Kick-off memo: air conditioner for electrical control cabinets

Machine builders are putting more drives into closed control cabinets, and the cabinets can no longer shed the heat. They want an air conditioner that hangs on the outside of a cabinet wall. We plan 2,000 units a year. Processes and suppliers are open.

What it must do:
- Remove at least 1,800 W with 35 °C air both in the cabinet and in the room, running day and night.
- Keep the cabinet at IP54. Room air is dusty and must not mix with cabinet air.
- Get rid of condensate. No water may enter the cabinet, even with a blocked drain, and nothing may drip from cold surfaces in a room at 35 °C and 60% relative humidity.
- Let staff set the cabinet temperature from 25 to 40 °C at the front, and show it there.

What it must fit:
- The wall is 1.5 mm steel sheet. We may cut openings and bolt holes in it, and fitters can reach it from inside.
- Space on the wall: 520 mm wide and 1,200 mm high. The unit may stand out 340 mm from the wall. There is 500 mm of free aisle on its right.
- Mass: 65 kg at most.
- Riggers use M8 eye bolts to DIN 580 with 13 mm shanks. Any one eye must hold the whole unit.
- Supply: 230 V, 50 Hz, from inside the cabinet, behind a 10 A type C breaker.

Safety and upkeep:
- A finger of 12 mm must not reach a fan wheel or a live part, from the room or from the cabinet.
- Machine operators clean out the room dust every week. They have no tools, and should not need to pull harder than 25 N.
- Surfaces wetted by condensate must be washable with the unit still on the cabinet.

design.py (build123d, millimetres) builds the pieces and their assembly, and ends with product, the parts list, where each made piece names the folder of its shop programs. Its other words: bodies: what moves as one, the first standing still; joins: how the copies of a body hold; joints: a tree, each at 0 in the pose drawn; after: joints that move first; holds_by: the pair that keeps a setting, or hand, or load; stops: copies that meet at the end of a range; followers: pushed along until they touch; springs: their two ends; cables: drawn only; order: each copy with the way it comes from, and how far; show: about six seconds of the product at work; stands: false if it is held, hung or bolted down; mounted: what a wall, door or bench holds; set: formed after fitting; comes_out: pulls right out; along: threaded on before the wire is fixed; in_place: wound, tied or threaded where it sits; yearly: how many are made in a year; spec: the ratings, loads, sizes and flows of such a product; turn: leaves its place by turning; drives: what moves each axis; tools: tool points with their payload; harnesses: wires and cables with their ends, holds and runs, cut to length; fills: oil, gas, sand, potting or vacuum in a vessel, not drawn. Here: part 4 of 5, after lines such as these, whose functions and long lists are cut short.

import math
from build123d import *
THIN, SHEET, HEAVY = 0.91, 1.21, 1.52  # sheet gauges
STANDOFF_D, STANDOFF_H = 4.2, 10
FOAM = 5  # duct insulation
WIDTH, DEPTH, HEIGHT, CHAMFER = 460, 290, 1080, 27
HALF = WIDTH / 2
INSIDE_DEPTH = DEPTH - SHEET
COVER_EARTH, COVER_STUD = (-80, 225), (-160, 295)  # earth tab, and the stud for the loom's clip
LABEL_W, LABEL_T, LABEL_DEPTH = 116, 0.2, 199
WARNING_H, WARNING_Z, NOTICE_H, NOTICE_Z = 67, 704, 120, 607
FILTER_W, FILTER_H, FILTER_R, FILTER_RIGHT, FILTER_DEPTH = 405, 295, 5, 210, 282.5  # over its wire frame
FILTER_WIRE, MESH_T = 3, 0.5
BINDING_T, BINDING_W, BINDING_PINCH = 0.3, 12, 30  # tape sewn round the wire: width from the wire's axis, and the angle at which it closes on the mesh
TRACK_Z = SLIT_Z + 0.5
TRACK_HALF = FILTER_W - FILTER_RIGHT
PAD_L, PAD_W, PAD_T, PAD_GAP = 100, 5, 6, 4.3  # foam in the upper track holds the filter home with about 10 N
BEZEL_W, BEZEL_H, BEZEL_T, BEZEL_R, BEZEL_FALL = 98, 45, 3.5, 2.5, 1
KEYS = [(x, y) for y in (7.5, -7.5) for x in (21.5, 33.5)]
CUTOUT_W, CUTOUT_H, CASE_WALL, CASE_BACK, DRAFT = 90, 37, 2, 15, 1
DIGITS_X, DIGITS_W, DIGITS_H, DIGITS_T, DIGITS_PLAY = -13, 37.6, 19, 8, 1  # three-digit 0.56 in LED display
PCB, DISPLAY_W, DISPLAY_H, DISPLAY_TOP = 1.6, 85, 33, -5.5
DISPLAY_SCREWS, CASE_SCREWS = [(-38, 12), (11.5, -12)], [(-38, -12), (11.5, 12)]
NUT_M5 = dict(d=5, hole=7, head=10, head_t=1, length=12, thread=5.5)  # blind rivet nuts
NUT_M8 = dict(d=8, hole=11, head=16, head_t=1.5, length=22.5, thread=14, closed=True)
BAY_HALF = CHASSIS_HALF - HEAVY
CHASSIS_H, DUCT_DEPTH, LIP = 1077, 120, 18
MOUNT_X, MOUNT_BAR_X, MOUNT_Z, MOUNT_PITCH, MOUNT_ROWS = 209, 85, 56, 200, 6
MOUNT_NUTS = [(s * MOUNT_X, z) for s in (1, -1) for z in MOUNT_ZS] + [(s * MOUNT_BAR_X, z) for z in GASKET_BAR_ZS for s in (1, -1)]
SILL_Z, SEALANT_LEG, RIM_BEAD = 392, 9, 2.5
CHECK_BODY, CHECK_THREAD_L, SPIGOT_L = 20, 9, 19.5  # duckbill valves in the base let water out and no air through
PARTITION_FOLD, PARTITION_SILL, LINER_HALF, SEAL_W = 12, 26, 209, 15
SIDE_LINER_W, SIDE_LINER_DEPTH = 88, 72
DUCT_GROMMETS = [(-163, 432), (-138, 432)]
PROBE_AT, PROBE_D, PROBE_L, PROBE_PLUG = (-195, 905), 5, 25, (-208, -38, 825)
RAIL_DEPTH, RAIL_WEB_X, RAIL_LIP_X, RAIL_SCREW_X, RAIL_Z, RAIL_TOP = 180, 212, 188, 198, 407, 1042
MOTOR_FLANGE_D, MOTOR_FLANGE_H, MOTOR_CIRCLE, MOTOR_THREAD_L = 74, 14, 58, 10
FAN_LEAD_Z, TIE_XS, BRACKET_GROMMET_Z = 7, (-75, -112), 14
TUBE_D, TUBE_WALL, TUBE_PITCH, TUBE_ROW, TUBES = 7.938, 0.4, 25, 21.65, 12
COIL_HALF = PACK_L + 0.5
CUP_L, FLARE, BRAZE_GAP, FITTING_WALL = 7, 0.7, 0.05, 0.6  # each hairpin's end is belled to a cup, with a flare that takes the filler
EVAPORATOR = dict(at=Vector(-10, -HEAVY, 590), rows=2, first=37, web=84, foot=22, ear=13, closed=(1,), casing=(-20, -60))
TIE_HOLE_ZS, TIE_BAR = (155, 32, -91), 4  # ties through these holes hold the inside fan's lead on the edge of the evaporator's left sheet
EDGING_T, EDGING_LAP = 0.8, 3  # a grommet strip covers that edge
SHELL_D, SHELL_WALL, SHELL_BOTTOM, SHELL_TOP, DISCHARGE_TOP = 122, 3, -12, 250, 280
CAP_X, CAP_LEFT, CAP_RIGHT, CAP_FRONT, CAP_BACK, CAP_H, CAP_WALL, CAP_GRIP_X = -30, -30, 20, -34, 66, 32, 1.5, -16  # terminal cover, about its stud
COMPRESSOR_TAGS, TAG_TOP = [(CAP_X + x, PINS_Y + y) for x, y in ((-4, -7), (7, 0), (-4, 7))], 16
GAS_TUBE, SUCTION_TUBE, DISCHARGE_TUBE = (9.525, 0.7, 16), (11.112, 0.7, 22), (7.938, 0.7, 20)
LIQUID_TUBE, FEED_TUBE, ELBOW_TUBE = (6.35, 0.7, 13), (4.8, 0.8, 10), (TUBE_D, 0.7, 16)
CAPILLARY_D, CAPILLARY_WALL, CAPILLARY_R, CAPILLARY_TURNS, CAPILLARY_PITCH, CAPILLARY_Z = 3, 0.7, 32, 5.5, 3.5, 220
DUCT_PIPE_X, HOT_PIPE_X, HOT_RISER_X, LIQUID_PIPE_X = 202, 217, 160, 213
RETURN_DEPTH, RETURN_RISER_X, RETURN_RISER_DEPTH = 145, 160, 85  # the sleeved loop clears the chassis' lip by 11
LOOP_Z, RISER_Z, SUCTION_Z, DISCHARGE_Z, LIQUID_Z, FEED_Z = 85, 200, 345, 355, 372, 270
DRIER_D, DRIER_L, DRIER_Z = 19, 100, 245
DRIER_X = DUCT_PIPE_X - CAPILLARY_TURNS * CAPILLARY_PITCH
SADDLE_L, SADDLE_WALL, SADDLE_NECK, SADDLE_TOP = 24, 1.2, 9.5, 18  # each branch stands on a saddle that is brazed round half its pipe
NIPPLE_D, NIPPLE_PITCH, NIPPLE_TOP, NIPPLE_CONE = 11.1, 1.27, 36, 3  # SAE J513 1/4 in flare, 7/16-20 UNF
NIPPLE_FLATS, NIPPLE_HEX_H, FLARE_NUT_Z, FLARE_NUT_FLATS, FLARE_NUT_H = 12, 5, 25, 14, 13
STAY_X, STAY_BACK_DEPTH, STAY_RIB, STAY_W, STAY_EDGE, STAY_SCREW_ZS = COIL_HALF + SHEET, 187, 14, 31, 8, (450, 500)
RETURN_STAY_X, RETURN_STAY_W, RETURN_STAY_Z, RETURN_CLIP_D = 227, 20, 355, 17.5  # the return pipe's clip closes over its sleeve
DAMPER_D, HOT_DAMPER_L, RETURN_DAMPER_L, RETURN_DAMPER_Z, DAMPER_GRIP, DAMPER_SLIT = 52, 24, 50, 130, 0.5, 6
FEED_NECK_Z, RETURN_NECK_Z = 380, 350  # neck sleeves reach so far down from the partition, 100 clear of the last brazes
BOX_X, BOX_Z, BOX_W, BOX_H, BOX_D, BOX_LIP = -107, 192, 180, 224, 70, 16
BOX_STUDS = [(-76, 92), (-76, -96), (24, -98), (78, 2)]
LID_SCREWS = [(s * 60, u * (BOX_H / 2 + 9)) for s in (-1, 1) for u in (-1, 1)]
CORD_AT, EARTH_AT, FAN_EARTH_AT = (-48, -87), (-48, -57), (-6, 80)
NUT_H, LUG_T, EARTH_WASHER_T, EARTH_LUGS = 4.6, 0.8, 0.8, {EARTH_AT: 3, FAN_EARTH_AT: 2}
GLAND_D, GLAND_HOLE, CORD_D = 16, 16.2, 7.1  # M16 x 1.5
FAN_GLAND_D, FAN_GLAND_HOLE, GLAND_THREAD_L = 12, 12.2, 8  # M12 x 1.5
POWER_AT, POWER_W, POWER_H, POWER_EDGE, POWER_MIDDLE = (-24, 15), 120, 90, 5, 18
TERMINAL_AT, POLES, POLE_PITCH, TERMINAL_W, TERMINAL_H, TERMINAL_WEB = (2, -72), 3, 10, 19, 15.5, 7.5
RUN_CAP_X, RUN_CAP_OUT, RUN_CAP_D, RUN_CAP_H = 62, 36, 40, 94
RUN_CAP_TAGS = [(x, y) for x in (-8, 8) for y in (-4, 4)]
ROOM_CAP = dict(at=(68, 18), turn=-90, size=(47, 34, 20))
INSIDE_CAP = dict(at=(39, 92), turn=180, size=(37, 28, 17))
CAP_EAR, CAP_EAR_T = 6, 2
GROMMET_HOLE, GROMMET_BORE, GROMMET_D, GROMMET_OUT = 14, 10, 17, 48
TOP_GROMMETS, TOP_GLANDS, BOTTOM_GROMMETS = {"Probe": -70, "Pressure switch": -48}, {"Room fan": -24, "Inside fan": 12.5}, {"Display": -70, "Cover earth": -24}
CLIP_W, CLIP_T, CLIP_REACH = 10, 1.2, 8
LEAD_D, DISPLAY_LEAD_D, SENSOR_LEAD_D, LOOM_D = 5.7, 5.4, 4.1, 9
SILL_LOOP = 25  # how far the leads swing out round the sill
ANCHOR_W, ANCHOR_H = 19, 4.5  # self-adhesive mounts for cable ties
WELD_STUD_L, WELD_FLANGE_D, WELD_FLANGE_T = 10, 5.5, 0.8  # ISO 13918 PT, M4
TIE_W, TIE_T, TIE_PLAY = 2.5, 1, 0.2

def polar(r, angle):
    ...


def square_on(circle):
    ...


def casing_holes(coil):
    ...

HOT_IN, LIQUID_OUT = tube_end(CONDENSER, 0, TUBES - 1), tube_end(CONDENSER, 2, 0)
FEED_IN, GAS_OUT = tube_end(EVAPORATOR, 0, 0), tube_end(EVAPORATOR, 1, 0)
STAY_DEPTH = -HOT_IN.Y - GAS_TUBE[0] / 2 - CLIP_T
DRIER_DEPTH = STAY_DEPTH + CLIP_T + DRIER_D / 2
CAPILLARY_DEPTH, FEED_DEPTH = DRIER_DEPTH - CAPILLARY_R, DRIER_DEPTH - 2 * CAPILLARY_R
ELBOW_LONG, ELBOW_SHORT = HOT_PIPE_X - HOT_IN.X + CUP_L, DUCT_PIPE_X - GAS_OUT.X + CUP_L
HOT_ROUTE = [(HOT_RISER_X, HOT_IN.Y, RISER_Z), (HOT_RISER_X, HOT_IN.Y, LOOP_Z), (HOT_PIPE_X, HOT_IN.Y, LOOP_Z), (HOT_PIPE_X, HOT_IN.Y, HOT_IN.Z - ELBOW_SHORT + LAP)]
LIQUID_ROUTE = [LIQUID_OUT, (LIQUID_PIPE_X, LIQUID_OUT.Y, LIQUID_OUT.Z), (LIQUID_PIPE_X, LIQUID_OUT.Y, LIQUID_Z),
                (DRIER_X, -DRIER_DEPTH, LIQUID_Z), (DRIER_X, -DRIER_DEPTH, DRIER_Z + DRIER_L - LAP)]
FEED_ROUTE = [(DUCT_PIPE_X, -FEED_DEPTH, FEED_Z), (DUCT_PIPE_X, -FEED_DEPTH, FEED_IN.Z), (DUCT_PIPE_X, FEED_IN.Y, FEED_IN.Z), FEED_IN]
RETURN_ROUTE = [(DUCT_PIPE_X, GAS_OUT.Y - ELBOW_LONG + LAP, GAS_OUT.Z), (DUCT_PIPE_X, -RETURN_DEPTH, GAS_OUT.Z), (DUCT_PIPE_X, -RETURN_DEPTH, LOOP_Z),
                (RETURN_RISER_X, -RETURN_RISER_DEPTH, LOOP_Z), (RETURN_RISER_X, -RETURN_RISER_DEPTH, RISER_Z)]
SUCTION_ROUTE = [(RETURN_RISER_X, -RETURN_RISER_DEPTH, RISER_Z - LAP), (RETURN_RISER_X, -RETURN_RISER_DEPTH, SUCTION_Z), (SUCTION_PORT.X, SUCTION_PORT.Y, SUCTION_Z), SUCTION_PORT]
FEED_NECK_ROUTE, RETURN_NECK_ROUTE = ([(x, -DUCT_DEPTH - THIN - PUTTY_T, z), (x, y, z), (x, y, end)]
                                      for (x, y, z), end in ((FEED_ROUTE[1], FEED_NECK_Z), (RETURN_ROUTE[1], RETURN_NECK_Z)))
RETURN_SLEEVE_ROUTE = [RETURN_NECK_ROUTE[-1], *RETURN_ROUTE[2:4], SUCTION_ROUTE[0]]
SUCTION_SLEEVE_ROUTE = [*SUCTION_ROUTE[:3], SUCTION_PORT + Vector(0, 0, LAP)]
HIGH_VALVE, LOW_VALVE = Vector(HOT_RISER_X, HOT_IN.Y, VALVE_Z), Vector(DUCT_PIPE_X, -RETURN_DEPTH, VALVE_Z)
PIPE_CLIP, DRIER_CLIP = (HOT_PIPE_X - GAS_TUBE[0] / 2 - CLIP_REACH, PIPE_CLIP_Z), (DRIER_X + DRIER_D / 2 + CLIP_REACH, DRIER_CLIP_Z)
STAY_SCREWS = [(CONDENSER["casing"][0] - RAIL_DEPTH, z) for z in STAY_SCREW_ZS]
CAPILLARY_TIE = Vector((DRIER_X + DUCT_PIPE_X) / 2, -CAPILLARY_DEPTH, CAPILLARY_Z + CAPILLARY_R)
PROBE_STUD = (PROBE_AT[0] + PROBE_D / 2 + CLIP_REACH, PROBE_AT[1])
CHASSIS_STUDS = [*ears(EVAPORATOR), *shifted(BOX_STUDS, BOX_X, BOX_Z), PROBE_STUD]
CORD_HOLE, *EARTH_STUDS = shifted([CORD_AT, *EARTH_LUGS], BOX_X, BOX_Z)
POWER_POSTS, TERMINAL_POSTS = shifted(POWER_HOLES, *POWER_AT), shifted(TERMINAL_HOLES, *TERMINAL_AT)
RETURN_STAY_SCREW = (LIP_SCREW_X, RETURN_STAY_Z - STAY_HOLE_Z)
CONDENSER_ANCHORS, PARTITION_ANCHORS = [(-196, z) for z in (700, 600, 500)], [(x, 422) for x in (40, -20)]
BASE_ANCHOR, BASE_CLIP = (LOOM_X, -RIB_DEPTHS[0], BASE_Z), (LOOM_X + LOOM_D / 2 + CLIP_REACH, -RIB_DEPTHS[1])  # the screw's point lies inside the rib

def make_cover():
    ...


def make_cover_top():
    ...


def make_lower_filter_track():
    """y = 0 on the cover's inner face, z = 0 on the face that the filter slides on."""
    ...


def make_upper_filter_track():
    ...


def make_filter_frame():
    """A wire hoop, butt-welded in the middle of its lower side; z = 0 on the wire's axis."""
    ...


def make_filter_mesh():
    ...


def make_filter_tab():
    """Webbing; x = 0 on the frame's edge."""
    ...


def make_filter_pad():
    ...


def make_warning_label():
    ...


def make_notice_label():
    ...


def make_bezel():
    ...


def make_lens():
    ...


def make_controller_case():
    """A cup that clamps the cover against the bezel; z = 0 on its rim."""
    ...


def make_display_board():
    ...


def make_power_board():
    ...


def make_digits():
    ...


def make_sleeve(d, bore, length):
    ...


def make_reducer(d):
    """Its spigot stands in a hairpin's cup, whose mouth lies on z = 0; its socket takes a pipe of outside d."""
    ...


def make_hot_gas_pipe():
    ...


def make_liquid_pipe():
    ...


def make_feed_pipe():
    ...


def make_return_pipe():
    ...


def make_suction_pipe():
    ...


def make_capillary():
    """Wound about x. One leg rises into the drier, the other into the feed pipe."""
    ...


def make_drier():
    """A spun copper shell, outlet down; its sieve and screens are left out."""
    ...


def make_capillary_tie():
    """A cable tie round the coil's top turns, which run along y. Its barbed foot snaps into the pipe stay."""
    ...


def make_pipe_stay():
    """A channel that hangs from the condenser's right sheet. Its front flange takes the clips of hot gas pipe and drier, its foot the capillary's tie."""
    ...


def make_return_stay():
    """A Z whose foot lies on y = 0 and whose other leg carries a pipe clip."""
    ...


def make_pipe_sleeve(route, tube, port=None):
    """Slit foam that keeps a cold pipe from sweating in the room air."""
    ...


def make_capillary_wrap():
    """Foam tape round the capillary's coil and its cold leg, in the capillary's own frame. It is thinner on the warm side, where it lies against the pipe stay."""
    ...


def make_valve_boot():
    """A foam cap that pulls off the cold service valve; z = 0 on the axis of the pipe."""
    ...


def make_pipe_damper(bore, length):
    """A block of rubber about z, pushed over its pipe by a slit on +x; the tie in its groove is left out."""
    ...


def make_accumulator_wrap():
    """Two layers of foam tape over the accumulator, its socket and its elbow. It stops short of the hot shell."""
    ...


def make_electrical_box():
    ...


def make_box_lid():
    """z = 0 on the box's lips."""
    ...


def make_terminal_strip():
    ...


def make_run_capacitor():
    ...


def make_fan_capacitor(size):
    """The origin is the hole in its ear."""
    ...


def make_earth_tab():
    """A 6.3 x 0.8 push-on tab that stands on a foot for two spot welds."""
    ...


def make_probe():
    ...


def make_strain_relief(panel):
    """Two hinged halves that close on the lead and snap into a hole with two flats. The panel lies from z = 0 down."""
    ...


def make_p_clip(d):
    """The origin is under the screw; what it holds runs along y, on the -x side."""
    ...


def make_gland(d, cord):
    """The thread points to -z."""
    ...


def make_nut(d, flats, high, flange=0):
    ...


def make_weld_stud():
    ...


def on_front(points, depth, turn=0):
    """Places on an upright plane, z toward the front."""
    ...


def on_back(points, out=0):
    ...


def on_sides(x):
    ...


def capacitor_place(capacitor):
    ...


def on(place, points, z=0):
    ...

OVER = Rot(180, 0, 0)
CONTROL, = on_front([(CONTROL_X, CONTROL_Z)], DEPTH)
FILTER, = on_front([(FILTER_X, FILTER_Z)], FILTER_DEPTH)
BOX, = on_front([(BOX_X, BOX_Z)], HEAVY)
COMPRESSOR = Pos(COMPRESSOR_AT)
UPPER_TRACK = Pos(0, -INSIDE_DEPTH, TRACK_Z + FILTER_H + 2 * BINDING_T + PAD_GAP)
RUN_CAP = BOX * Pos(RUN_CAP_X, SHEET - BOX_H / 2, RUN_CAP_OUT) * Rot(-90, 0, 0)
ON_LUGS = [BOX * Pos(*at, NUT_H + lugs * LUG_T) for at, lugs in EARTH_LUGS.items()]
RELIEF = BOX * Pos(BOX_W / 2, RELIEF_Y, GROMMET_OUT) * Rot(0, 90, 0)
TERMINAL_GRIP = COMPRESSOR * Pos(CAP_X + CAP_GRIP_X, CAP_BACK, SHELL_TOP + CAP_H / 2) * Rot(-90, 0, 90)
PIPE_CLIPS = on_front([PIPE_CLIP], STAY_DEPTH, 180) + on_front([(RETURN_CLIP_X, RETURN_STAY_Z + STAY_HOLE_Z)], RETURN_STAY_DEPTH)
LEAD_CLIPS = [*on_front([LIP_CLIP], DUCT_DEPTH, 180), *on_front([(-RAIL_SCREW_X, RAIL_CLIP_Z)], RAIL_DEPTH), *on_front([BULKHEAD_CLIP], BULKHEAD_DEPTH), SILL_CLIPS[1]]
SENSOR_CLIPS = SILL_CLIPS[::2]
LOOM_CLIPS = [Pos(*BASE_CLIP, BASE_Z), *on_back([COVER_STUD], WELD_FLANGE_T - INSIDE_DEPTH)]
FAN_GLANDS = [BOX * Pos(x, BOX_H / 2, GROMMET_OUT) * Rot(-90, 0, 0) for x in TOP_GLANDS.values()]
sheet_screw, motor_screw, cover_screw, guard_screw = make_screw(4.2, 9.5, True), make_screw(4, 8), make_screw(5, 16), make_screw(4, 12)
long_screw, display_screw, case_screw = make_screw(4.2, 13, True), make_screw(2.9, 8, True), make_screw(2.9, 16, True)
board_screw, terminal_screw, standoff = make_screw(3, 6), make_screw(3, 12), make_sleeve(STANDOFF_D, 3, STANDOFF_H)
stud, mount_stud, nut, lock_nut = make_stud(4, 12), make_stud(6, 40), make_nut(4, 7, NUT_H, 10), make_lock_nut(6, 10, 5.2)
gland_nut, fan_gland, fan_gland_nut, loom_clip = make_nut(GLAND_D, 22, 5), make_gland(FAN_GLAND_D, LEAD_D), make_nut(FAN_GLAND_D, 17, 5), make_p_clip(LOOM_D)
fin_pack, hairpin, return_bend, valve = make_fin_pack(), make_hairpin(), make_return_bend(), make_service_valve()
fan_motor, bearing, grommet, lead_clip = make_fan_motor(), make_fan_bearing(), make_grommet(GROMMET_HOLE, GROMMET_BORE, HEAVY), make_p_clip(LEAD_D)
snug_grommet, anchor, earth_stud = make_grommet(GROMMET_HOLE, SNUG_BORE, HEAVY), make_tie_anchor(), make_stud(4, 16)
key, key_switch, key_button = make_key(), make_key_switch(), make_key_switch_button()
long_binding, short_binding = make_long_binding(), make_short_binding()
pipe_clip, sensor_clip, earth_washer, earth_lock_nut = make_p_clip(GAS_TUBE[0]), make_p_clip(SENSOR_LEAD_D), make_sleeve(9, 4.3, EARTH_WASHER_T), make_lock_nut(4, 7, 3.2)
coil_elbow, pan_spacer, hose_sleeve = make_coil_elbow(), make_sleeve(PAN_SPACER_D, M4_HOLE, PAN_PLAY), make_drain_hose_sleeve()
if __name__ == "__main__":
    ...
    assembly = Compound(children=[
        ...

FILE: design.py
        Pos(HOT_ROUTE[0]) * make_hot_gas_pipe(),  # Hot gas pipe-1
        Pos(HOT_IN) * Pos(-CUP_L, 0, 0) * coil_elbow,  # Coil elbow-1
        Plane((DUCT_PIPE_X, GAS_OUT.Y - ELBOW_LONG, GAS_OUT.Z), x_dir=(0, 1, 0), z_dir=(1, 0, 0)).location * coil_elbow,  # Coil elbow-2
        Pos(LIQUID_OUT) * Rot(0, 90, 0) * make_reducer(LIQUID_TUBE[0]),  # Liquid reducer-1
        Pos(LIQUID_ROUTE[0]) * make_liquid_pipe(),  # Liquid pipe-1
        Pos(DRIER_X, -DRIER_DEPTH, DRIER_Z) * make_drier(),  # Drier-1
        Pos(DRIER_X, -CAPILLARY_DEPTH, CAPILLARY_Z) * make_capillary(),  # Capillary-1
        Pos(CAPILLARY_TIE) * make_capillary_tie(),  # Capillary tie-1
        Pos(DRIER_X, -CAPILLARY_DEPTH, CAPILLARY_Z) * make_capillary_wrap(),  # Capillary wrap-1
        Pos(FEED_ROUTE[0]) * make_feed_pipe(),  # Feed pipe-1
        Pos(FEED_IN) * Rot(0, 90, 0) * make_reducer(FEED_TUBE[0]),  # Feed reducer-1
        Pos(RETURN_ROUTE[0]) * make_return_pipe(),  # Return pipe-1
        Pos(SUCTION_ROUTE[0]) * make_suction_pipe(),  # Suction pipe-1
        Pos(RETURN_SLEEVE_ROUTE[0]) * make_pipe_sleeve(RETURN_SLEEVE_ROUTE, GAS_TUBE, LOW_VALVE),  # Return pipe sleeve-1
        Pos(SUCTION_SLEEVE_ROUTE[0]) * make_pipe_sleeve(SUCTION_SLEEVE_ROUTE, SUCTION_TUBE),  # Suction pipe sleeve-1
        Pos(FEED_ROUTE[0]) * make_sleeve(FEED_TUBE[0] + 2 * FOAM, FEED_TUBE[0], FEED_NECK_Z - FEED_Z),  # Feed pipe sleeve-1
        Pos(FEED_NECK_ROUTE[0]) * make_pipe_sleeve(FEED_NECK_ROUTE, FEED_TUBE),  # Feed neck sleeve-1
        Pos(RETURN_NECK_ROUTE[0]) * make_pipe_sleeve(RETURN_NECK_ROUTE, GAS_TUBE),  # Return neck sleeve-1
        COMPRESSOR * make_accumulator_wrap(),  # Accumulator wrap-1
        Pos(LOW_VALVE) * Rot(90, 0, 0) * make_valve_boot(),  # Valve boot-1
        Pos((HOT_RISER_X + HOT_PIPE_X) / 2, HOT_IN.Y, LOOP_Z) * Rot(0, 90, 0) * make_pipe_damper(GAS_TUBE[0] - DAMPER_GRIP, HOT_DAMPER_L),  # Hot gas damper-1
        Pos(RETURN_RISER_X, -RETURN_RISER_DEPTH, RETURN_DAMPER_Z) * make_pipe_damper(RETURN_CLIP_D, RETURN_DAMPER_L),  # Return damper-1
        *[Pos(at) * Rot(90, 0, 0) * valve for at in (HIGH_VALVE, LOW_VALVE)],  # Service valve
        Pos(0, 0, 0) * make_pipe_stay(),  # Pipe stay-1
        Pos(RETURN_STAY_X, -DUCT_DEPTH, RETURN_STAY_Z) * Rot(0, 180, 0) * make_return_stay(),  # Return stay-1
        *[place * sheet_screw for place in on(Plane.YZ.location, STAY_SCREWS, STAY_X + SHEET) + on_front([RETURN_STAY_SCREW], DUCT_DEPTH + SHEET)],  # Stay screw
        PIPE_CLIPS[0] * pipe_clip,  # Pipe clip-1
        PIPE_CLIPS[1] * make_p_clip(RETURN_CLIP_D),  # Return clip-1
        *[place * make_p_clip(DRIER_D) for place in on_front([DRIER_CLIP], STAY_DEPTH)],  # Drier clip
        *[place * Pos(0, 0, 2 * CLIP_T) * long_screw for place in PIPE_CLIPS + on_front([DRIER_CLIP], STAY_DEPTH)],  # Pipe clip screw

        BOX * make_electrical_box(),  # Electrical box-1
        *[place * nut for place in on(BOX, BOX_STUDS, SHEET)],  # Box nut
        *[place * standoff for place in on(BOX, POWER_POSTS + TERMINAL_POSTS)],  # Standoff
        BOX * Pos(*POWER_AT, STANDOFF_H) * make_power_board(),  # Power board-1
        *[place * board_screw for place in on(BOX, POWER_POSTS, STANDOFF_H + PCB)],  # Power board screw
        BOX * Pos(*TERMINAL_AT, STANDOFF_H) * make_terminal_strip(),  # Terminal strip-1
        *[place * terminal_screw for place in on(BOX, TERMINAL_POSTS, STANDOFF_H + TERMINAL_WEB)],  # Terminal strip screw
        RUN_CAP * make_run_capacitor(),  # Run capacitor-1
        RUN_CAP * Pos(0, 0, -SHEET) * OVER * make_nut(8, 13, 8, 17.9),  # Run capacitor nut-1
        capacitor_place(ROOM_CAP) * make_fan_capacitor(ROOM_CAP["size"]),  # Room fan capacitor-1
        capacitor_place(INSIDE_CAP) * make_fan_capacitor(INSIDE_CAP["size"]),  # Inside fan capacitor-1
        *[place * stud for place in on(BOX, [ROOM_CAP["at"], INSIDE_CAP["at"]])],  # Capacitor stud
        *[place * nut for place in on(BOX, [ROOM_CAP["at"], INSIDE_CAP["at"]], SHEET + CAP_EAR_T)],  # Capacitor nut
        *[BOX * Pos(x, BOX_H / 2, GROMMET_OUT) * Rot(-90, 0, 0) * grommet for x in TOP_GROMMETS.values()],  # Box grommet
        *[BOX * Pos(x, -BOX_H / 2, GROMMET_OUT) * Rot(90, 0, 0) * grommet for x in BOTTOM_GROMMETS.values()],  # Box grommet
        *[place * fan_gland for place in FAN_GLANDS],  # Fan gland
        *[place * Pos(0, 0, -SHEET) * OVER * fan_gland_nut for place in FAN_GLANDS],  # Fan gland nut
        RELIEF * make_strain_relief(SHEET),  # Strain relief-1
        TERMINAL_GRIP * make_strain_relief(CAP_WALL),  # Terminal grip-1
        BOX * Pos(0, 0, BOX_D) * make_box_lid(),  # Box lid-1
        *[place * sheet_screw for place in on(BOX, LID_SCREWS, BOX_D + THIN)],  # Lid screw
        *[place * make_gland(GLAND_D, CORD_D) for place in on_back([CORD_HOLE])],  # Cord gland
        BOX * Pos(*CORD_AT) * gland_nut,  # Gland nut-1
        *[place * earth_stud for place in on_front(EARTH_STUDS, 0)],  # Earth stud
        *[place * nut for place in on(BOX, EARTH_LUGS)],  # Earth nut
        *[place * earth_washer for place in ON_LUGS],  # Earth washer
        *[place * Pos(0, 0, EARTH_WASHER_T) * earth_lock_nut for place in ON_LUGS],  # Earth lock nut
        *[place * make_earth_tab() for place in on_back([COVER_EARTH], -INSIDE_DEPTH)],  # Cover earth tab
        Pos(PROBE_AT[0], -HEAVY - CLIP_T - PROBE_D / 2, PROBE_AT[1]) * make_probe(),  # Temperature probe-1
        *[place * make_p_clip(PROBE_D) for place in on_front([PROBE_STUD], HEAVY)],  # Probe clip
        *[place * nut for place in on_front([PROBE_STUD], HEAVY + 2 * CLIP_T)],  # Probe nut

        *[place * lead_clip for place in LEAD_CLIPS],  # Lead clip
        *[place * sensor_clip for place in SENSOR_CLIPS],  # Sensor lead clip
        *[place * loom_clip for place in LOOM_CLIPS],  # Loom clip
        *[place * Pos(0, 0, 2 * CLIP_T) * long_screw for place in LEAD_CLIPS + SENSOR_CLIPS + LOOM_CLIPS[:1]],  # Lead clip screw
        LOOM_CLIPS[1] * Pos(0, 0, -WELD_FLANGE_T) * make_weld_stud(),  # Cover stud-1
        LOOM_CLIPS[1] * Pos(0, 0, 2 * CLIP_T) * nut,  # Loom nut-1
        *[place * anchor for place in on_front(CONDENSER_ANCHORS, RAIL_DEPTH + SHEET)],  # Tie anchor
        *[place * anchor for place in on_front(PARTITION_ANCHORS, DUCT_DEPTH + THIN, 90)],  # Tie anchor
        Pos(BASE_ANCHOR) * anchor,  # Tie anchor-6

        Pos(0, 0, 0) * make_cover(),  # Cover-1
        Pos(0, 0, HEIGHT - SHEET) * make_cover_top(),  # Cover top-1
        *[place * cover_screw for place in on_sides(HALF)],  # Cover screw
        Pos(0, -INSIDE_DEPTH, TRACK_Z) * make_lower_filter_track(),  # Lower filter track-1
        UPPER_TRACK * make_upper_filter_track(),  # Upper filter track-1
        UPPER_TRACK * Pos(PAD_L - TRACK_HALF, INSIDE_DEPTH - FILTER_DEPTH - 1.5, -PAD_T) * make_filter_pad(),  # Filter pad-1
        FILTER * make_filter_frame(),  # Filter frame-1
        FILTER * Pos(0, 0, FILTER_WIRE / 2 - MESH_T) * make_filter_mesh(),  # Filter mesh-1
        *[FILTER * Rot(0, 0, a) * Pos(0, (FILTER_WIRE - FILTER_H) / 2) * long_binding for a in (0, 180)],  # Long binding
        *[FILTER * Rot(0, 0, a) * Pos(0, (FILTER_WIRE - FILTER_W) / 2) * short_binding for a in (90, 270)],  # Short binding
        FILTER * Pos(FILTER_W / 2, 0, FILTER_WIRE / 2 + BINDING_T) * make_filter_tab(),  # Filter tab-1
        Pos(HALF, -LABEL_DEPTH, WARNING_Z) * Plane.YZ.location * make_warning_label(),  # Warning label-1
        Pos(HALF, -LABEL_DEPTH, NOTICE_Z) * Plane.YZ.location * make_notice_label(),  # Notice label-1

        CONTROL * make_bezel(),  # Bezel-1
        CONTROL * Pos(0, 0, BEZEL_T) * make_lens(),  # Lens-1
        *[place * key for place in on(CONTROL, KEYS)],  # Key
        *[place * key_switch for place in on(CONTROL, KEYS, DISPLAY_TOP)],  # Key switch
        *[place * key_button for place in on(CONTROL, KEYS, DISPLAY_TOP)],  # Key switch button
        CONTROL * Pos(0, 0, DISPLAY_TOP - PCB) * make_display_board(),  # Display board-1
        CONTROL * Pos(DIGITS_X, 0, DISPLAY_TOP) * make_digits(),  # Digits-1
        *[place * OVER * display_screw for place in on(CONTROL, DISPLAY_SCREWS, DISPLAY_TOP - PCB)],  # Display screw
        CONTROL * Pos(0, 0, -SHEET) * make_controller_case(),  # Controller case-1
        *[place * OVER * case_screw for place in on(CONTROL, CASE_SCREWS, -CASE_BACK)],  # Case screw
    ])


# ---------------------------------------------------------------- product
RIGHT, LEFT, BACK, FRONT, ABOVE, BELOW = [1, 0, 0], [-1, 0, 0], [0, 1, 0], [0, -1, 0], [0, 0, 1], [0, 0, -1]
SENSOR_CABLE, HOT_SENSOR_CABLE = "2x0.22 cable", "2x0.22 silicone cable"


def copies(name, last, first=1):
    return [f"{name}-{k}" for k in range(first, last + 1)]


def joined(names, other, how):
    return [[name, other, how] for name in names]


def put(names, way, travel):
    return {"put": [names] if isinstance(names, str) else names, "from": way, "travel": travel}


def group(name, first, *steps):
    return {"group": name, "steps": [{"put": [first] if isinstance(first, str) else first}, *steps]}


def point(place, x=0, y=0, z=0):
    return list((place * Pos(x, y, z)).position)


def made(folder, material, finish):
    return {"folder": folder, "material": material, "finish": finish}


def bought(name, material, finish, grams, **more):
    return {"bought": name, "material": material, "finish": finish, "grams": grams, **more}


def thread(d, pitch, z0, z1, male=False, at=(0, 0)):
    return {"male": male, "d": d, "pitch": pitch, "from": [*at, z0], "to": [*at, z1]}


def coil_joins(name, coil, crossings):
    pins, joins, bends = TUBES // 2, [], []
    for row in range(coil["rows"]):
        hairpins = copies(f"{name} hairpin", pins * (row + 1), pins * row + 1)
        for other in (*copies(f"{name} fins", 2 * row + 2, 2 * row + 1), f"{name} left sheet-1", f"{name} right sheet-1"):
            joins += joined(hairpins, other, "crimp")
        bends += zip(hairpins, hairpins[1:])
    bends += [[f"{name} hairpin-{pins * r + k // 2 + 1}" for r in (row, row + 1)] for row, k in enumerate(crossings)]
    return joins + [join for k, pair in enumerate(bends, 1) for join in joined(pair, f"{name} bend-{k}", "solder")]


def coil_steps(name, coil, *casings):
    """The fins are stacked and cased, the hairpins laced, expanded and belled, and the return bends brazed in."""
    rows, screws = coil["rows"], len(casing_holes(coil))
    return [*[put(pack, RIGHT, 370) for pack in copies(f"{name} fins", 2 * rows)], put(f"{name} right sheet-1", RIGHT, 20),
            *[put(casing, [0, 0, side], 25) for casing, side in zip(casings, coil["closed"])],
            put(copies(f"{name} casing screw", screws), LEFT, 15), put(copies(f"{name} casing screw", 2 * screws, screws + 1), RIGHT, 15),
            put(copies(f"{name} hairpin", rows * TUBES // 2), LEFT, 390), put(copies(f"{name} bend", rows * TUBES // 2 - 1), RIGHT, 15)]


def fan_group(name, number):
    return group(name.lower(), f"{name} bracket-1", put(f"Bracket grommet-{number}", LEFT, 10), put([f"{name} motor-1", f"{name} wheel-1", *copies(f"{name} bearing", 2)], BACK, 110),
                 put(copies("Motor screw", 4 * number, 4 * number - 3), FRONT, 15))


def terminal(pole, side):
    """A wire end in the terminal strip: poles from the left, side -1 below and 1 above."""
    x, y = TERMINAL_AT[0] + (pole - (POLES + 1) / 2) * POLE_PITCH, TERMINAL_AT[1] + side * TERMINAL_W / 2
    return {"on": "Terminal strip-1", "by": "ferrule", "at": point(BOX, x, y, STANDOFF_H + TERMINAL_WEB / 2), "out": [0, 0, side]}


def socket(ref, out=FRONT, **more):
    return {"board": "Power board-1", "ref": ref, "out": out, **more}


def earth_ring(stud, lug, angle):
    """A ring terminal between the two nuts of an earth stud; lugs count from the chassis."""
    x, z = polar(1, angle)
    return {"on": f"Earth stud-{stud}", "by": "ring M4", "at": point(BOX, *list(EARTH_LUGS)[stud - 1], NUT_H + lug * LUG_T), "out": [x, 0, z], "row": FRONT}


def box_entry(name, outside=0):
    """A point on the axis of a lead's grommet or gland in the electrical box."""
    side = -1 if name in BOTTOM_GROMMETS else 1
    return point(BOX, {**TOP_GROMMETS, **TOP_GLANDS, **BOTTOM_GROMMETS}[name], side * (BOX_H / 2 + outside), GROMMET_OUT)


def in_clip(number, along, piece="Lead clip"):
    """A P-clip is opened round its lead, and holds it once its screw or nut is on."""
    places, d = {"Lead clip": (LEAD_CLIPS, LEAD_D), "Sensor lead clip": (SENSOR_CLIPS, SENSOR_LEAD_D), "Loom clip": (LOOM_CLIPS, LOOM_D)}[piece]
    fastener = {"Lead clip": copies("Lead clip screw", 4), "Sensor lead clip": copies("Lead clip screw", 6, 5), "Loom clip": ["Lead clip screw-7", "Loom nut-1"]}[piece][number - 1]
    return {"by": f"{piece}-{number}", "at": point(places[number - 1], -d / 2 - CLIP_REACH, 0, d / 2 + CLIP_T), "along": along, "after": fastener}


def round_sill(x):
    """The front of a lead's drip loop, before it turns back under the partition's sill."""
    return [x, -DUCT_DEPTH - PARTITION_SILL - SILL_LOOP, SILL_Z - LEAD_D]


def on_liner(depth, z, d):
    """Foil tape holds a lead on the duct's left wall."""
    return {"by": "tape", "on": "Side liner-1", "at": [FOAM + d / 2 + TIE_PLAY - BAY_HALF, -depth, z], "along": BELOW, "after": "Probe nut-1"}


def in_duct_grommet(number):
    """The lead's bare end is threaded as the partition is offered up. Once that is screwed on, sealant holds the lead and keeps the two air loops apart."""
    x, z = DUCT_GROMMETS[number - 1]
    return {"by": "glue", "on": f"Duct grommet-{number}", "at": [x, -DUCT_DEPTH - THIN - 2, z], "along": FRONT, "after": "Partition screw-1"}


def on_anchors(points, depth, d, along, first):
    return {f"anchor {k}": {"tie": f"Tie anchor-{k}", "at": [x, -depth - ANCHOR_H - d / 2 - TIE_PLAY, z], "along": along} for k, (x, z) in enumerate(points, first)}


def compressor_tag(at, copy="Compressor shell-1", out=LEFT):
    return {"on": copy, "by": "flag 6.3", "at": point(COMPRESSOR, *at, SHELL_TOP + TAG_TOP + 2), "out": out}


def capacitor_tag(k):
    return {"on": "Run capacitor-1", "by": "spade 6.3", "at": point(RUN_CAP, *RUN_CAP_TAGS[k], RUN_CAP_H + 3), "out": ABOVE}


def link(name, net, a, b, length, wire, amps):
    return {"name": name, "after": "Box nut-1", "ends": {"a": a, "b": b}, "runs": [["a", length, "b"]], "wires": [[net, "a.1", "b.1", wire, amps]]}


def plug_pair(name, kind, at, out):
    """An inline pair: the end of a unit's own lead, and the end of the harness that meets it."""
    return ({"by": kind, "at": list(at), "out": out, "mates": f"{name}.plug"},
            {"by": kind, "at": list(at), "out": [-v for v in out], "mates": f"{name} lead.plug", "fitted_in_place": True})


def fan_harnesses(name, after, fan, motor, net, ref, earth, plug, lead, holds, way):
    """A fan's own lead is tied to its bracket and ends in a plug. From there a cable runs through a gland into the electrical box, where it is split into its cores and terminated."""
    amps = fan["amps"]
    cores = [("N", "board.1", "blue", amps), (f"{net}_START", "board.2", "brown", amps / 2), (net, "board.3", "black", amps), ("PE", "pe.1", "green-yellow", 0)]
    ties = {f"tie {k}": {"tie": f"{name} bracket-1", "at": point(motor, -x, 0, LEAD_D / 2 + TIE_PLAY), "along": LEFT} for k, x in enumerate(TIE_XS, 1)}
    cable = {"kind": "4x0.5 cable", "d": LEAD_D, "cores": [[c[0], str(k), str(k), *c[2:]] for k, c in enumerate(cores, 1)]}
    fan_side, box_side = plug_pair(name, "Mini-Fit 2x2", *plug)
    return [{"name": f"{name} lead", "after": f"{name} motor-1",
             "ends": {"motor": {"on": f"{name} motor-1", "by": "lead", "at": point(motor, MOTOR_FLANGE_D / 2, 0, FAN_LEAD_Z), "out": LEFT}, "plug": {**fan_side, "fitted_in_place": True}},
             "holds": ties,
             "runs": [["motor", 39, "tie 1", 37, "tie 2", lead, point(motor, fan["half"] + 5, 0, BRACKET_GROMMET_Z), "plug"]],
             "cables": [{**cable, "from": "motor", "to": "plug"}]},
            {"name": name, "after": after,
             "ends": {"plug": box_side, "jacket": {"by": "strip", "at": box_entry(name, -GLAND_THREAD_L - 4), "along": BELOW},
                      "board": socket(ref, ABOVE, fitted_in_place=True, after="Box nut-1"), "pe": {**earth, "fitted_in_place": True, "after": "Box nut-1"}},
             "holds": {**holds, "gland": {"by": f"Fan gland-{list(TOP_GLANDS).index(name) + 1}", "at": box_entry(name, 10), "along": BELOW, "after": "Box nut-1"}},
             "runs": [["plug", *way, "gland", 22, "jacket"], ["jacket", 53, "board"], ["jacket", 60, "pe"]],
             "cables": [{**cable, "from": "plug", "to": "jacket"}],
             "wires": [[c[0], f"jacket.{k}", c[1], f"0.5 mm2 {c[2]}", c[3]] for k, c in enumerate(cores, 1)]}]


def capacitor_harness(name, capacitor, net, ref, colour, lead):
    length, _, height = capacitor["size"]
    return {"name": f"{name} capacitor", "after": "Box nut-1",
            "ends": {"capacitor": {"on": f"{name} capacitor-1", "by": "lead", "at": point(capacitor_place(capacitor), -CAP_EAR - 0.7 * length, 0, height), "out": FRONT, "row": ABOVE, "pitch": 4},
                     "board": socket(ref, keyed=f"{colour} housing")},
            "runs": [["capacitor", lead, "board"]],
            "wires": [[net, "capacitor.1", "board.1", "0.5 mm2 black", 0.3], [f"{net}_START", "capacitor.2", "board.2", "0.5 mm2 black", 0.3]]}


def sensor_cable(a, b, nets, amps, kind=SENSOR_CABLE):
    return {"kind": kind, "d": SENSOR_LEAD_D, "from": a, "to": b, "cores": [[nets[0], "1", "1", "white", amps], [nets[1], "2", "2", "black", amps]]}


def sensor_harness(name, after, start, end, ref, nets, amps, holds, way, kind=SENSOR_CABLE):
    """A two-core lead, threaded and sealed against drips in the roof of the electrical box, where it gets its housing and is plugged into the power board."""
    entry = {"by": "glue", "on": f"Box grommet-{list(TOP_GROMMETS).index(name) + 1}", "at": box_entry(name), "along": BELOW, "after": "Box nut-1"}
    return {"name": name, "after": after, "ends": {start: end, "board": socket(ref, fitted_in_place=True, after="Box nut-1")}, "holds": {**holds, "box": entry},
            "runs": [[start, *way, "box", 85, "board"]], "cables": [sensor_cable(start, "board", nets, amps, kind)]}


EVAPORATOR_TIES = {f"coil {k}": {"tie": "Grommet strip-1", "at": list(EVAPORATOR["at"] + Vector(-COIL_HALF - SHEET / 2, -EVAPORATOR["web"] - EDGING_T - LEAD_D / 2 - TIE_PLAY, z)),
                                 "along": BELOW, "after": "Evaporator nut-1"} for k, z in enumerate(TIE_HOLE_ZS, 1)}
PROBE_TAPES = {f"tape {k}": on_liner(SIDE_LINER_DEPTH + 12, z, SENSOR_LEAD_D) for k, z in enumerate((750, 630, 510), 1)}
PROBE_PLUGS, PROBE_NETS = plug_pair("Probe", "JST SM 2", PROBE_PLUG, ABOVE), ("PROBE", "GND")
PAINTED, GALVANISED, COPPER, BLACK_FOAM = ("steel DC01", "#eef1ec paint"), ("galvanised steel DX51D", "zinc steel"), ("copper", "copper"), ("foam", "black rubber")
PAN_PARTS = ["Drain pan", "Pan front", "Pan back", "Pan baffle"]
ROOM_FAN_NAME = "backward-curved centrifugal fan 250, external-rotor motor 230 V 155 W, 2500 rpm, with thermal cut-out"
INSIDE_FAN_NAME = "backward-curved centrifugal fan 220, external-rotor motor 230 V 85 W, 2600 rpm, with thermal cut-out"
COMPRESSOR_NAME = "hermetic rotary compressor R134a 16 cm3, motor 230 V 620 W, 2850 rpm, with accumulator and thermal overload"
SWITCH_NAME = "tactile switch 6 x 6 x 5, surface mount, 1.6 N"
MOTOR_THREADS = [thread(4, 0.7, 0, MOTOR_THREAD_L, at=p) for p in square_on(MOTOR_CIRCLE)]
FLANGE_NUT = bought("serrated flange nut M4, class 8, zinc plated", "steel", "zinc steel", 1.4, threads=[thread(4, 0.7, 0, NUT_H)])
GROMMET = bought("push-in rubber grommet for a 14 mm hole, 14 x 10, 1.5 mm panel", "rubber", "black rubber", 0.9, flexible=True)
SNUG_GROMMET = bought("push-in rubber grommet for a 14 mm hole, 14 x 7, 1.5 mm panel", "rubber", "black rubber", 1.1, flexible=True)
COMPRESSOR_PARTS = ["Compressor shell-1", "Compressor stator-1", "Compressor pump-1", "Compressor rotor-1", "Compressor vane-1", "Vane spring-1",
                    "Discharge reed-1", "Reed stop-1", "Compressor muffler-1", "Overload-1"]
BINDINGS = copies("Long binding", 2) + copies("Short binding", 2)
COLD_PIPES = ["Feed pipe", "Return pipe", "Suction pipe"]
SPACER_STRIPS = sorted(MOUNT_ROWS * copies("Gasket side", 2)) + sorted(2 * copies("Gasket bar", 3))
HOT_WIRE = "1.5 mm2 silicone"  # 180 C, 300/500 V, in a silicone-glass sleeve: the compressor's lid reaches 105 C
KEY_NAMES = ["set key", "up key", "power key", "down key"]
DISPLAY_CORES = {"+5V": "red", "GND": "black", "PROBE": "white", "PRESSURE": "yellow", "RUN_COOL": "blue", "RUN_ROOM": "green"}  # pins 1 to 6 on both boards

product = {
    "name": "Electrical cabinet air conditioner",
    "yearly": 2000,
    "pieces": {
        "Cover": made("cover", *PAINTED),
        "Cover top": made("cover_top", *PAINTED),
        "Lower filter track": made("lower_filter_track", *PAINTED),
        "Upper filter track": made("upper_filter_track", *PAINTED),
        "Filter frame": made("filter_frame", "mild steel S235", "black paint"),
        "Long binding": made("long_binding", "fabric", "black"),
        "Short binding": made("short_binding", "fabric", "black"),
        "Filter mesh": made("filter_mesh", "fabric", "black"),
        "Filter tab": made("filter_tab", "fabric", "black"),
        "Warning label": made("warning_label", "PET", "white plastic"),
        "Notice label": made("notice_label", "PET", "white plastic"),
        "Bezel": made("bezel", "ABS V0", "black plastic"),
        "Lens": made("lens", "PC", "#241418 plastic"),
        "Key": made("key", "ABS V0", "light grey plastic"),
        "Controller case": made("controller_case", "ABS V0", "black plastic"),
        "Display board": made("display_board", "FR4", "green plastic"),
        "Power board": made("power_board", "FR4", "green plastic"),
        **{name: made(name.lower().replace(" ", "_"), *GALVANISED) for name in (
            "Chassis", "Base", "Base rib", "Duct roof", "Partition", "Left rail", "Right rail", "Bulkhead", "Room fan bracket", "Inside fan bracket", "Inside fan plate", "Pipe stay", "Return stay",
            "Condenser left sheet", "Condenser right sheet", "Condenser floor", "Condenser cap", "Evaporator left sheet", "Evaporator right sheet", "Evaporator cap", "Outlet grille",
            "Electrical box", "Box lid")},
        **{name: made(name.lower().replace(" ", "_"), "aluminium 5052-H32", "grey paint") for name in PAN_PARTS},
        "Drain stub": made("drain_stub", "aluminium 6063-T6", "grey paint"),
        "Lifting doubler": made("lifting_doubler", "mild steel S235", "zinc steel"),
        "Lifting nut": made("lifting_nut", "mild steel S235", "zinc steel"),
        # Foam is drawn at its free thickness, so it reaches into what squeezes it
        **{name: made(name.lower().replace(" ", "_"), *BLACK_FOAM) for name in (
            "Gasket side", "Gasket bar", "Side liner", "Pan liner", "Partition liner", "Coil seal", "Deck seal", "Floor seal", "Left corner seal", "Right corner seal", "Filter pad")},
        "Cap seal": made("floor_seal", *BLACK_FOAM),
        "Condenser fins": made("fin_pack", "aluminium 1050-H14", "aluminium"),
        "Evaporator fins": made("fin_pack", "aluminium 1050-H14", "aluminium"),
        **{name: {**made("hairpin", *COPPER), "set": True} for name in ("Condenser hairpin", "Evaporator hairpin")},
        **{name: made(name.lower().replace(" ", "_"), *COPPER) for name in (
            "Discharge pipe", "Hot gas pipe", "Coil elbow", "Liquid pipe", "Capillary", "Feed pipe", "Return pipe", "Suction pipe")},

        "Room fan motor": bought(ROOM_FAN_NAME, "steel", "aluminium", 1150, threads=MOTOR_THREADS),
        "Room fan bearing": bought(ROOM_FAN_NAME, "steel", "steel", 12),
        "Room fan wheel": bought(ROOM_FAN_NAME, "PA6-GF30", "black plastic", 900),
        "Inside fan motor": bought(INSIDE_FAN_NAME, "steel", "aluminium", 750, threads=MOTOR_THREADS),
        "Inside fan bearing": bought(INSIDE_FAN_NAME, "steel", "steel", 12),
        "Inside fan wheel": bought(INSIDE_FAN_NAME, "PA6-GF30", "black plastic", 600),
        "Room inlet ring": bought("inlet ring for centrifugal fan 250", *GALVANISED, 190),
        "Inside inlet ring": bought("inlet ring for centrifugal fan 220", *GALVANISED, 210),
        "Finger guard": bought("wire finger guard for centrifugal fan 220", "steel", "chrome", 90),
        "Compressor shell": bought(COMPRESSOR_NAME, "steel", "black paint", 3500, threads=[thread(4, 0.7, SHELL_TOP + 20, SHELL_TOP + CAP_H + 7, True, (CAP_X, 0))]),
        "Compressor stator": bought(COMPRESSOR_NAME, "steel", "copper", 4000),
        "Compressor pump": bought(COMPRESSOR_NAME, "cast iron", "cast iron", 1900),
        "Compressor rotor": bought(COMPRESSOR_NAME, "steel", "steel", 1800),
        "Compressor vane": bought(COMPRESSOR_NAME, "steel", "steel", 15),
        "Vane spring": bought(COMPRESSOR_NAME, "spring steel", "steel", 1),
        "Discharge reed": bought(COMPRESSOR_NAME, "spring steel", "steel", 0.5),
        "Reed stop": bought(COMPRESSOR_NAME, "steel", "steel", 4),
        "Compressor muffler": bought(COMPRESSOR_NAME, "steel", "steel", 75),
        "Overload": bought(COMPRESSOR_NAME, "bakelite", "black plastic", 10),
        "Terminal cover": bought("closed compressor terminal cover with a hole for a cord grip, flame retardant", "PBT-GF30 V0", "black plastic", 32),
        "Compressor mount": bought("hollow compressor rubber mount 30 x 26.5, bore 11, 40 Shore A", "rubber", "black rubber", 12),
        "Mount sleeve": bought("steel spacer sleeve 9 x 6.4 x 28", "steel", "zinc steel", 7),
        "Mount washer": bought("large washer M6, 24 x 1.6, zinc steel", "steel", "zinc steel", 5),
        **{name: bought("copper return bend 5/16 in, 25 centres, plain ends", *COPPER, 7) for name in ("Condenser bend", "Evaporator bend")},
        "Liquid reducer": bought("copper fitting reducer, 5/16 in spigot x 1/4 in socket", *COPPER, 2),
        "Feed reducer": bought("copper fitting reducer, 5/16 in spigot x 3/16 in socket", *COPPER, 3),
        "Drier": bought("spun copper filter drier 19 x 100, molecular sieve", *COPPER, 36),
        "Service valve": bought("refrigerant saddle access valve for 3/8 in tube, 1/4 in flare with cap, to braze", "brass", "brass", 34),
        "Switch saddle": bought("brass saddle for 5/16 in tube with a 1/4 in male flare, no core, to braze", "brass", "brass", 22,
                                threads=[thread(NIPPLE_D, NIPPLE_PITCH, SADDLE_TOP + NIPPLE_HEX_H, NIPPLE_TOP - NIPPLE_CONE, True)]),
        "Pressure switch": bought("screw-on cartridge pressure switch, opens at 24 bar, resets at 18 bar, 1 A, 1/4 in female flare, with silicone lead", "brass", "brass", 32,
                                  threads=[thread(NIPPLE_D, NIPPLE_PITCH, FLARE_NUT_Z, NIPPLE_TOP - NIPPLE_CONE)]),
        "Capillary tie": bought("push-mount cable tie 2.5 x 100 for a 5 mm hole, heat-stabilised nylon, 80 N", "pa6", "black plastic", 0.5, flexible=True),
        "Pipe clip": bought("heat-stabilised nylon pipe clip 3/8 in, band 10 wide", "pa6", "black plastic", 0.8, flexible=True),
        "Return clip": bought("heat-stabilised nylon pipe clip 11/16 in, band 10 wide", "pa6", "black plastic", 1.3, flexible=True),
        "Hot gas damper": bought("slit damping mass of filled EPDM 52 x 24 for 3/8 in tube, 130 C, with its tie", "rubber EPDM", "black rubber", 65),
        "Return damper": bought("slit damping mass of filled EPDM 52 x 50, bore 17.5, with its tie", "rubber EPDM", "black rubber", 125),
        "Drier clip": bought("heat-stabilised nylon pipe clip 3/4 in, band 10 wide", "pa6", "black plastic", 1.4, flexible=True),
        "Pipe putty": bought("butyl putty tape", "rubber", "dark grey rubber", 6),
        "Feed pipe sleeve": bought("slit foam pipe insulation 3/16 in x 5", *BLACK_FOAM, 1),
        "Feed neck sleeve": bought("slit foam pipe insulation 3/16 in x 5, 115 long", *BLACK_FOAM, 1),
        "Return neck sleeve": bought("slit foam pipe insulation 3/8 in x 5, 110 long", *BLACK_FOAM, 1),
        "Accumulator wrap": bought("self-adhesive closed-cell foam insulation tape 50 x 3", *BLACK_FOAM, 10),
        "Capillary wrap": bought("self-adhesive closed-cell foam insulation tape 25 x 2.5", *BLACK_FOAM, 4),  # two layers, but one on the warm side
        "Valve boot": bought("closed-cell foam insulating cap for a 1/4 in access valve", *BLACK_FOAM, 0.6),
        "Return pipe sleeve": bought("slit foam pipe insulation 3/8 in x 5", *BLACK_FOAM, 4),
        "Suction pipe sleeve": bought("slit foam pipe insulation 7/16 in x 5", *BLACK_FOAM, 5),
        "Roof sealant": bought("neutral-cure silicone sealant", "silicone", "grey rubber", 0.7),
        "Pan sealant": bought("neutral-cure silicone sealant, 5 mm bead", "silicone", "grey rubber", 8),
        "Pan spacer": bought("round spacer M4 x 3, bore 4.5, outside 10, nylon", "pa6", "white plastic", 0.2),
        "Seam sealant": bought("neutral-cure silicone sealant, 3 mm bead", "silicone", "grey rubber", 1.5),
        "Duct seal": bought("butyl sealing tape 15 x 2", "rubber", "dark grey rubber", 14),
        "Gasket spacer": bought("steel spacer sleeve 20 x 8.5 x 5", "steel", "zinc steel", 10),
        "Drain hose": bought("silicone hose 12 x 16, 340 long", "silicone", "clear", 34),
        "Hose clip": bought("spring band hose clip 16 mm, stainless", "stainless steel", "stainless steel", 3, flexible=True),
        "Drain hose sleeve": bought("slit closed-cell foam pipe insulation 16 x 8, 356 long", *BLACK_FOAM, 13),
        "Drain valve": bought("bulkhead duckbill check valve M16 x 1.5 for 12 mm hose, opens at 20 mm of water", "PP", "white plastic", 4, threads=[thread(GLAND_D, 1.5, 0, CHECK_THREAD_L, True)]),
        **{name: SNUG_GROMMET for name in ("Duct grommet", "Deck grommet")},
        **{name: GROMMET for name in ("Bracket grommet", "Box grommet")},
        "Grommet strip": bought("adhesive-lined PVC grommet strip for 1.2 mm sheet, 340 long", "PVC", "black plastic", 3),
        "Terminal strip": bought("screw terminal block, 3 ways at 10 mm, 4 mm2, 450 V, 32 A", "pa6", "white plastic", 12),
        "Run capacitor": bought("motor run capacitor 25 uF 450 V, 40 x 94, tags, M8 stud", "PP", "white plastic", 139, threads=[thread(8, 1.25, -10, 0, True)]),
        "Room fan capacitor": bought("CBB61 film capacitor 4 uF 450 V with ear and leads", "ABS", "black plastic", 42),
        "Inside fan capacitor": bought("CBB61 film capacitor 2 uF 450 V with ear and leads", "ABS", "black plastic", 24),
        "Temperature probe": bought("NTC thermistor probe 10 k, 5 x 25, with lead", "stainless steel", "stainless steel", 3),
        # P-clips are drawn closed on what they hold
        "Probe clip": bought("nylon P-clip 5 mm, 10 wide, M4, black", "pa6", "black plastic", 0.6, flexible=True),
        "Lead clip": bought("nylon P-clip 6 mm, 10 wide, M4, black", "pa6", "black plastic", 0.65, flexible=True),
        "Sensor lead clip": bought("nylon P-clip 4 mm, 10 wide, M4, black", "pa6", "black plastic", 0.55, flexible=True),
        "Loom clip": bought("nylon P-clip 9 mm, 10 wide, M4, black", "pa6", "black plastic", 0.75, flexible=True),
        "Strain relief": bought("split nylon snap-in cord grip for an 8 mm lead, 14 mm hole with two flats 12.6 apart, 1.2 mm panel", "pa6", "black plastic", 2.1),
        "Terminal grip": bought("split nylon snap-in cord grip for an 8 mm lead, 14 mm hole with two flats 12.6 apart, 1.5 mm panel", "pa6", "black plastic", 2.1),
        "Tie anchor": bought("self-adhesive cable tie mount 19 x 19, nylon", "pa6", "white plastic", 0.9),
        "Cord gland": bought("nylon cable gland M16 for a 7 mm cord", "pa6", "black plastic", 6.4, threads=[thread(GLAND_D, 1.5, 0, -GLAND_THREAD_L, True)]),
        **{name: bought("gland locknut M16 x 1.5, nylon", "pa6", "black plastic", 1.3, threads=[thread(GLAND_D, 1.5, 0, 5)]) for name in ("Gland nut", "Drain valve nut")},
        "Fan gland": bought("nylon cable gland M12 for a 3 to 6.5 mm cord", "pa6", "black plastic", 3.4, threads=[thread(FAN_GLAND_D, 1.5, 0, -GLAND_THREAD_L, True)]),
        "Fan gland nut": bought("gland locknut M12 x 1.5, nylon", "pa6", "black plastic", 0.8, threads=[thread(FAN_GLAND_D, 1.5, 0, 5)]),
        "Digits": bought("three-digit LED display 0.56 in, red, common cathode, 2 V 10 mA", "PBT-GF30", "black plastic", 6),
        "Key switch": bought(SWITCH_NAME, "pa6", "black plastic", 0.25),
        "Key switch button": bought(SWITCH_NAME, "pom", "grey plastic", 0.03),

        "Cover nut": bought("blind rivet nut M5, flat head, sheet 0.5-3, steel", "zinc steel", "zinc steel", 2, threads=[thread(5, 0.8, NUT_M5["thread"] - NUT_M5["length"], -NUT_M5["length"])]),
        "Mounting nut": bought("closed-end blind rivet nut M8 x 24, flat head, steel", "zinc steel", "zinc steel", 10, threads=[thread(8, 1.25, NUT_M8["thread"] - NUT_M8["length"], -NUT_M8["length"])]),
        **{name: FLANGE_NUT for name in ("Room fan nut", "Inside fan nut", "Evaporator nut", "Box nut", "Capacitor nut", "Earth nut", "Probe nut", "Terminal cover nut", "Loom nut")},
        **{name: {"bought": "STUD M4x12"} for name in ("Chassis stud", "Fan plate stud", "Bulkhead stud", "Capacitor stud")},
        **{name: {"bought": "TAPPING 4.2x9.5"} for name in (
            "Fan plate screw", "Partition screw", "Bulkhead screw", "Condenser screw", "Condenser casing screw", "Evaporator casing screw", "Stay screw", "Lid screw", "Outlet screw")},
        **{name: {"bought": "TAPPING 4.2x13"} for name in ("Pipe clip screw", "Lead clip screw", "Pan screw")},
        "Earth stud": {"bought": "STUD M4x16"},
        "Earth washer": {"bought": "ISO7089 M4"},
        "Earth lock nut": {"bought": "ISO10511 M4"},
        "Cover earth tab": bought("weld-on earth tab 6.3 x 0.8", "steel DC01", "steel", 2),
        "Cover stud": bought("capacitor-discharge weld stud M4 x 10, steel", "mild steel S235", "steel", 1, threads=[thread(4, 0.7, 2, WELD_STUD_L, True)]),
        "Mount stud": {"bought": "STUD M6x40"},
        "Mount nut": {"bought": "ISO7040 M6"},
        "Run capacitor nut": bought("serrated flange nut M8, class 8, zinc plated, DIN 6923", "steel", "zinc steel", 7.9, threads=[thread(8, 1.25, 0, 8)]),
        "Standoff": {"bought": "STANDOFF M3x10"},
        "Cover screw": bought("truss head screw M5 x 16, cross recess, with locking and sealing patch", "steel", "steel", 4, threads=[thread(5, 0.8, 0, -16, True)]),
        "Motor screw": {"bought": "ISO7045 M4x8"},
        "Guard screw": {"bought": "ISO7045 M4x12"},
        "Power board screw": {"bought": "ISO7045 M3x6"},
        "Terminal strip screw": {"bought": "ISO7045 M3x12"},
        "Display screw": {"bought": "TAPPING 2.9x8"},
        "Case screw": {"bought": "TAPPING 2.9x16"},
    },
    "bodies": {
        "frame": ["Chassis-1"],
        "room wheel": ["Room fan wheel-1"],
        "inside wheel": ["Inside fan wheel-1"],
        "rotor": ["Compressor rotor-1"],
        "vane": ["Compressor vane-1"],
        "filter": ["Filter frame-1", "Filter mesh-1", *BINDINGS, "Filter tab-1"],
        **{name: [f"Key-{k}", f"Key switch button-{k}"] for k, name in enumerate(KEY_NAMES, 1)},
    },
    "joins": [
        # spot welds; those of the roof and its doublers go through seam sealer
        *joined(["Base-1", "Duct roof-1"], "Chassis-1", "weld"),
        *joined(copies("Lifting doubler", 2), "Duct roof-1", "weld"),
        *joined(copies("Base rib", 2), "Base-1", "weld"),
        *joined(["Lower filter track-1", "Upper filter track-1", "Cover earth tab-1"], "Cover-1", "weld"),
        ["Cover-1", "Cover stud-1", "weld"],  # a stud weld
        # TIG seams; the pan is water-tested and powder-coated before it is screwed in
        *joined(["Pan front-1", "Pan back-1", "Pan baffle-1", *copies("Drain stub", 2)], "Drain pan-1", "weld"),
        *[[f"Lifting nut-{k}", f"Lifting doubler-{k}", "weld"] for k in (1, 2)],
        ["Cover top-1", "Cover-1", "weld"],
        *joined(copies("Cover nut", 8) + copies("Mounting nut", len(MOUNT_NUTS)), "Chassis-1", "crimp"),
        *joined(copies("Chassis stud", len(CHASSIS_STUDS)) + copies("Earth stud", 2), "Chassis-1", "press"),
        *joined(copies("Mount stud", 3), "Base-1", "press"),
        *joined(copies("Fan plate stud", 8), "Inside fan plate-1", "press"),
        *joined(copies("Bulkhead stud", 12), "Bulkhead-1", "press"),
        *joined(copies("Standoff", 8) + copies("Capacitor stud", 2), "Electrical box-1", "press"),
        *joined(copies("Motor screw", 4), "Room fan motor-1", "glue"),
        *joined(copies("Motor screw", 8, 5), "Inside fan motor-1", "glue"),
        *[[screw, post, "glue"] for screw, post in zip(copies("Power board screw", 6) + copies("Terminal strip screw", 2), copies("Standoff", 8))],
        # sealant, and self-adhesive foam, film and mounts
        *joined(copies("Seam sealant", 2), "Chassis-1", "glue"),
        *joined(copies("Seam sealant", 2) + copies("Duct seal", 2), "Partition-1", "glue"),
        *joined(["Drain pan-1", "Pan back-1", "Chassis-1"], "Pan sealant-1", "glue"),
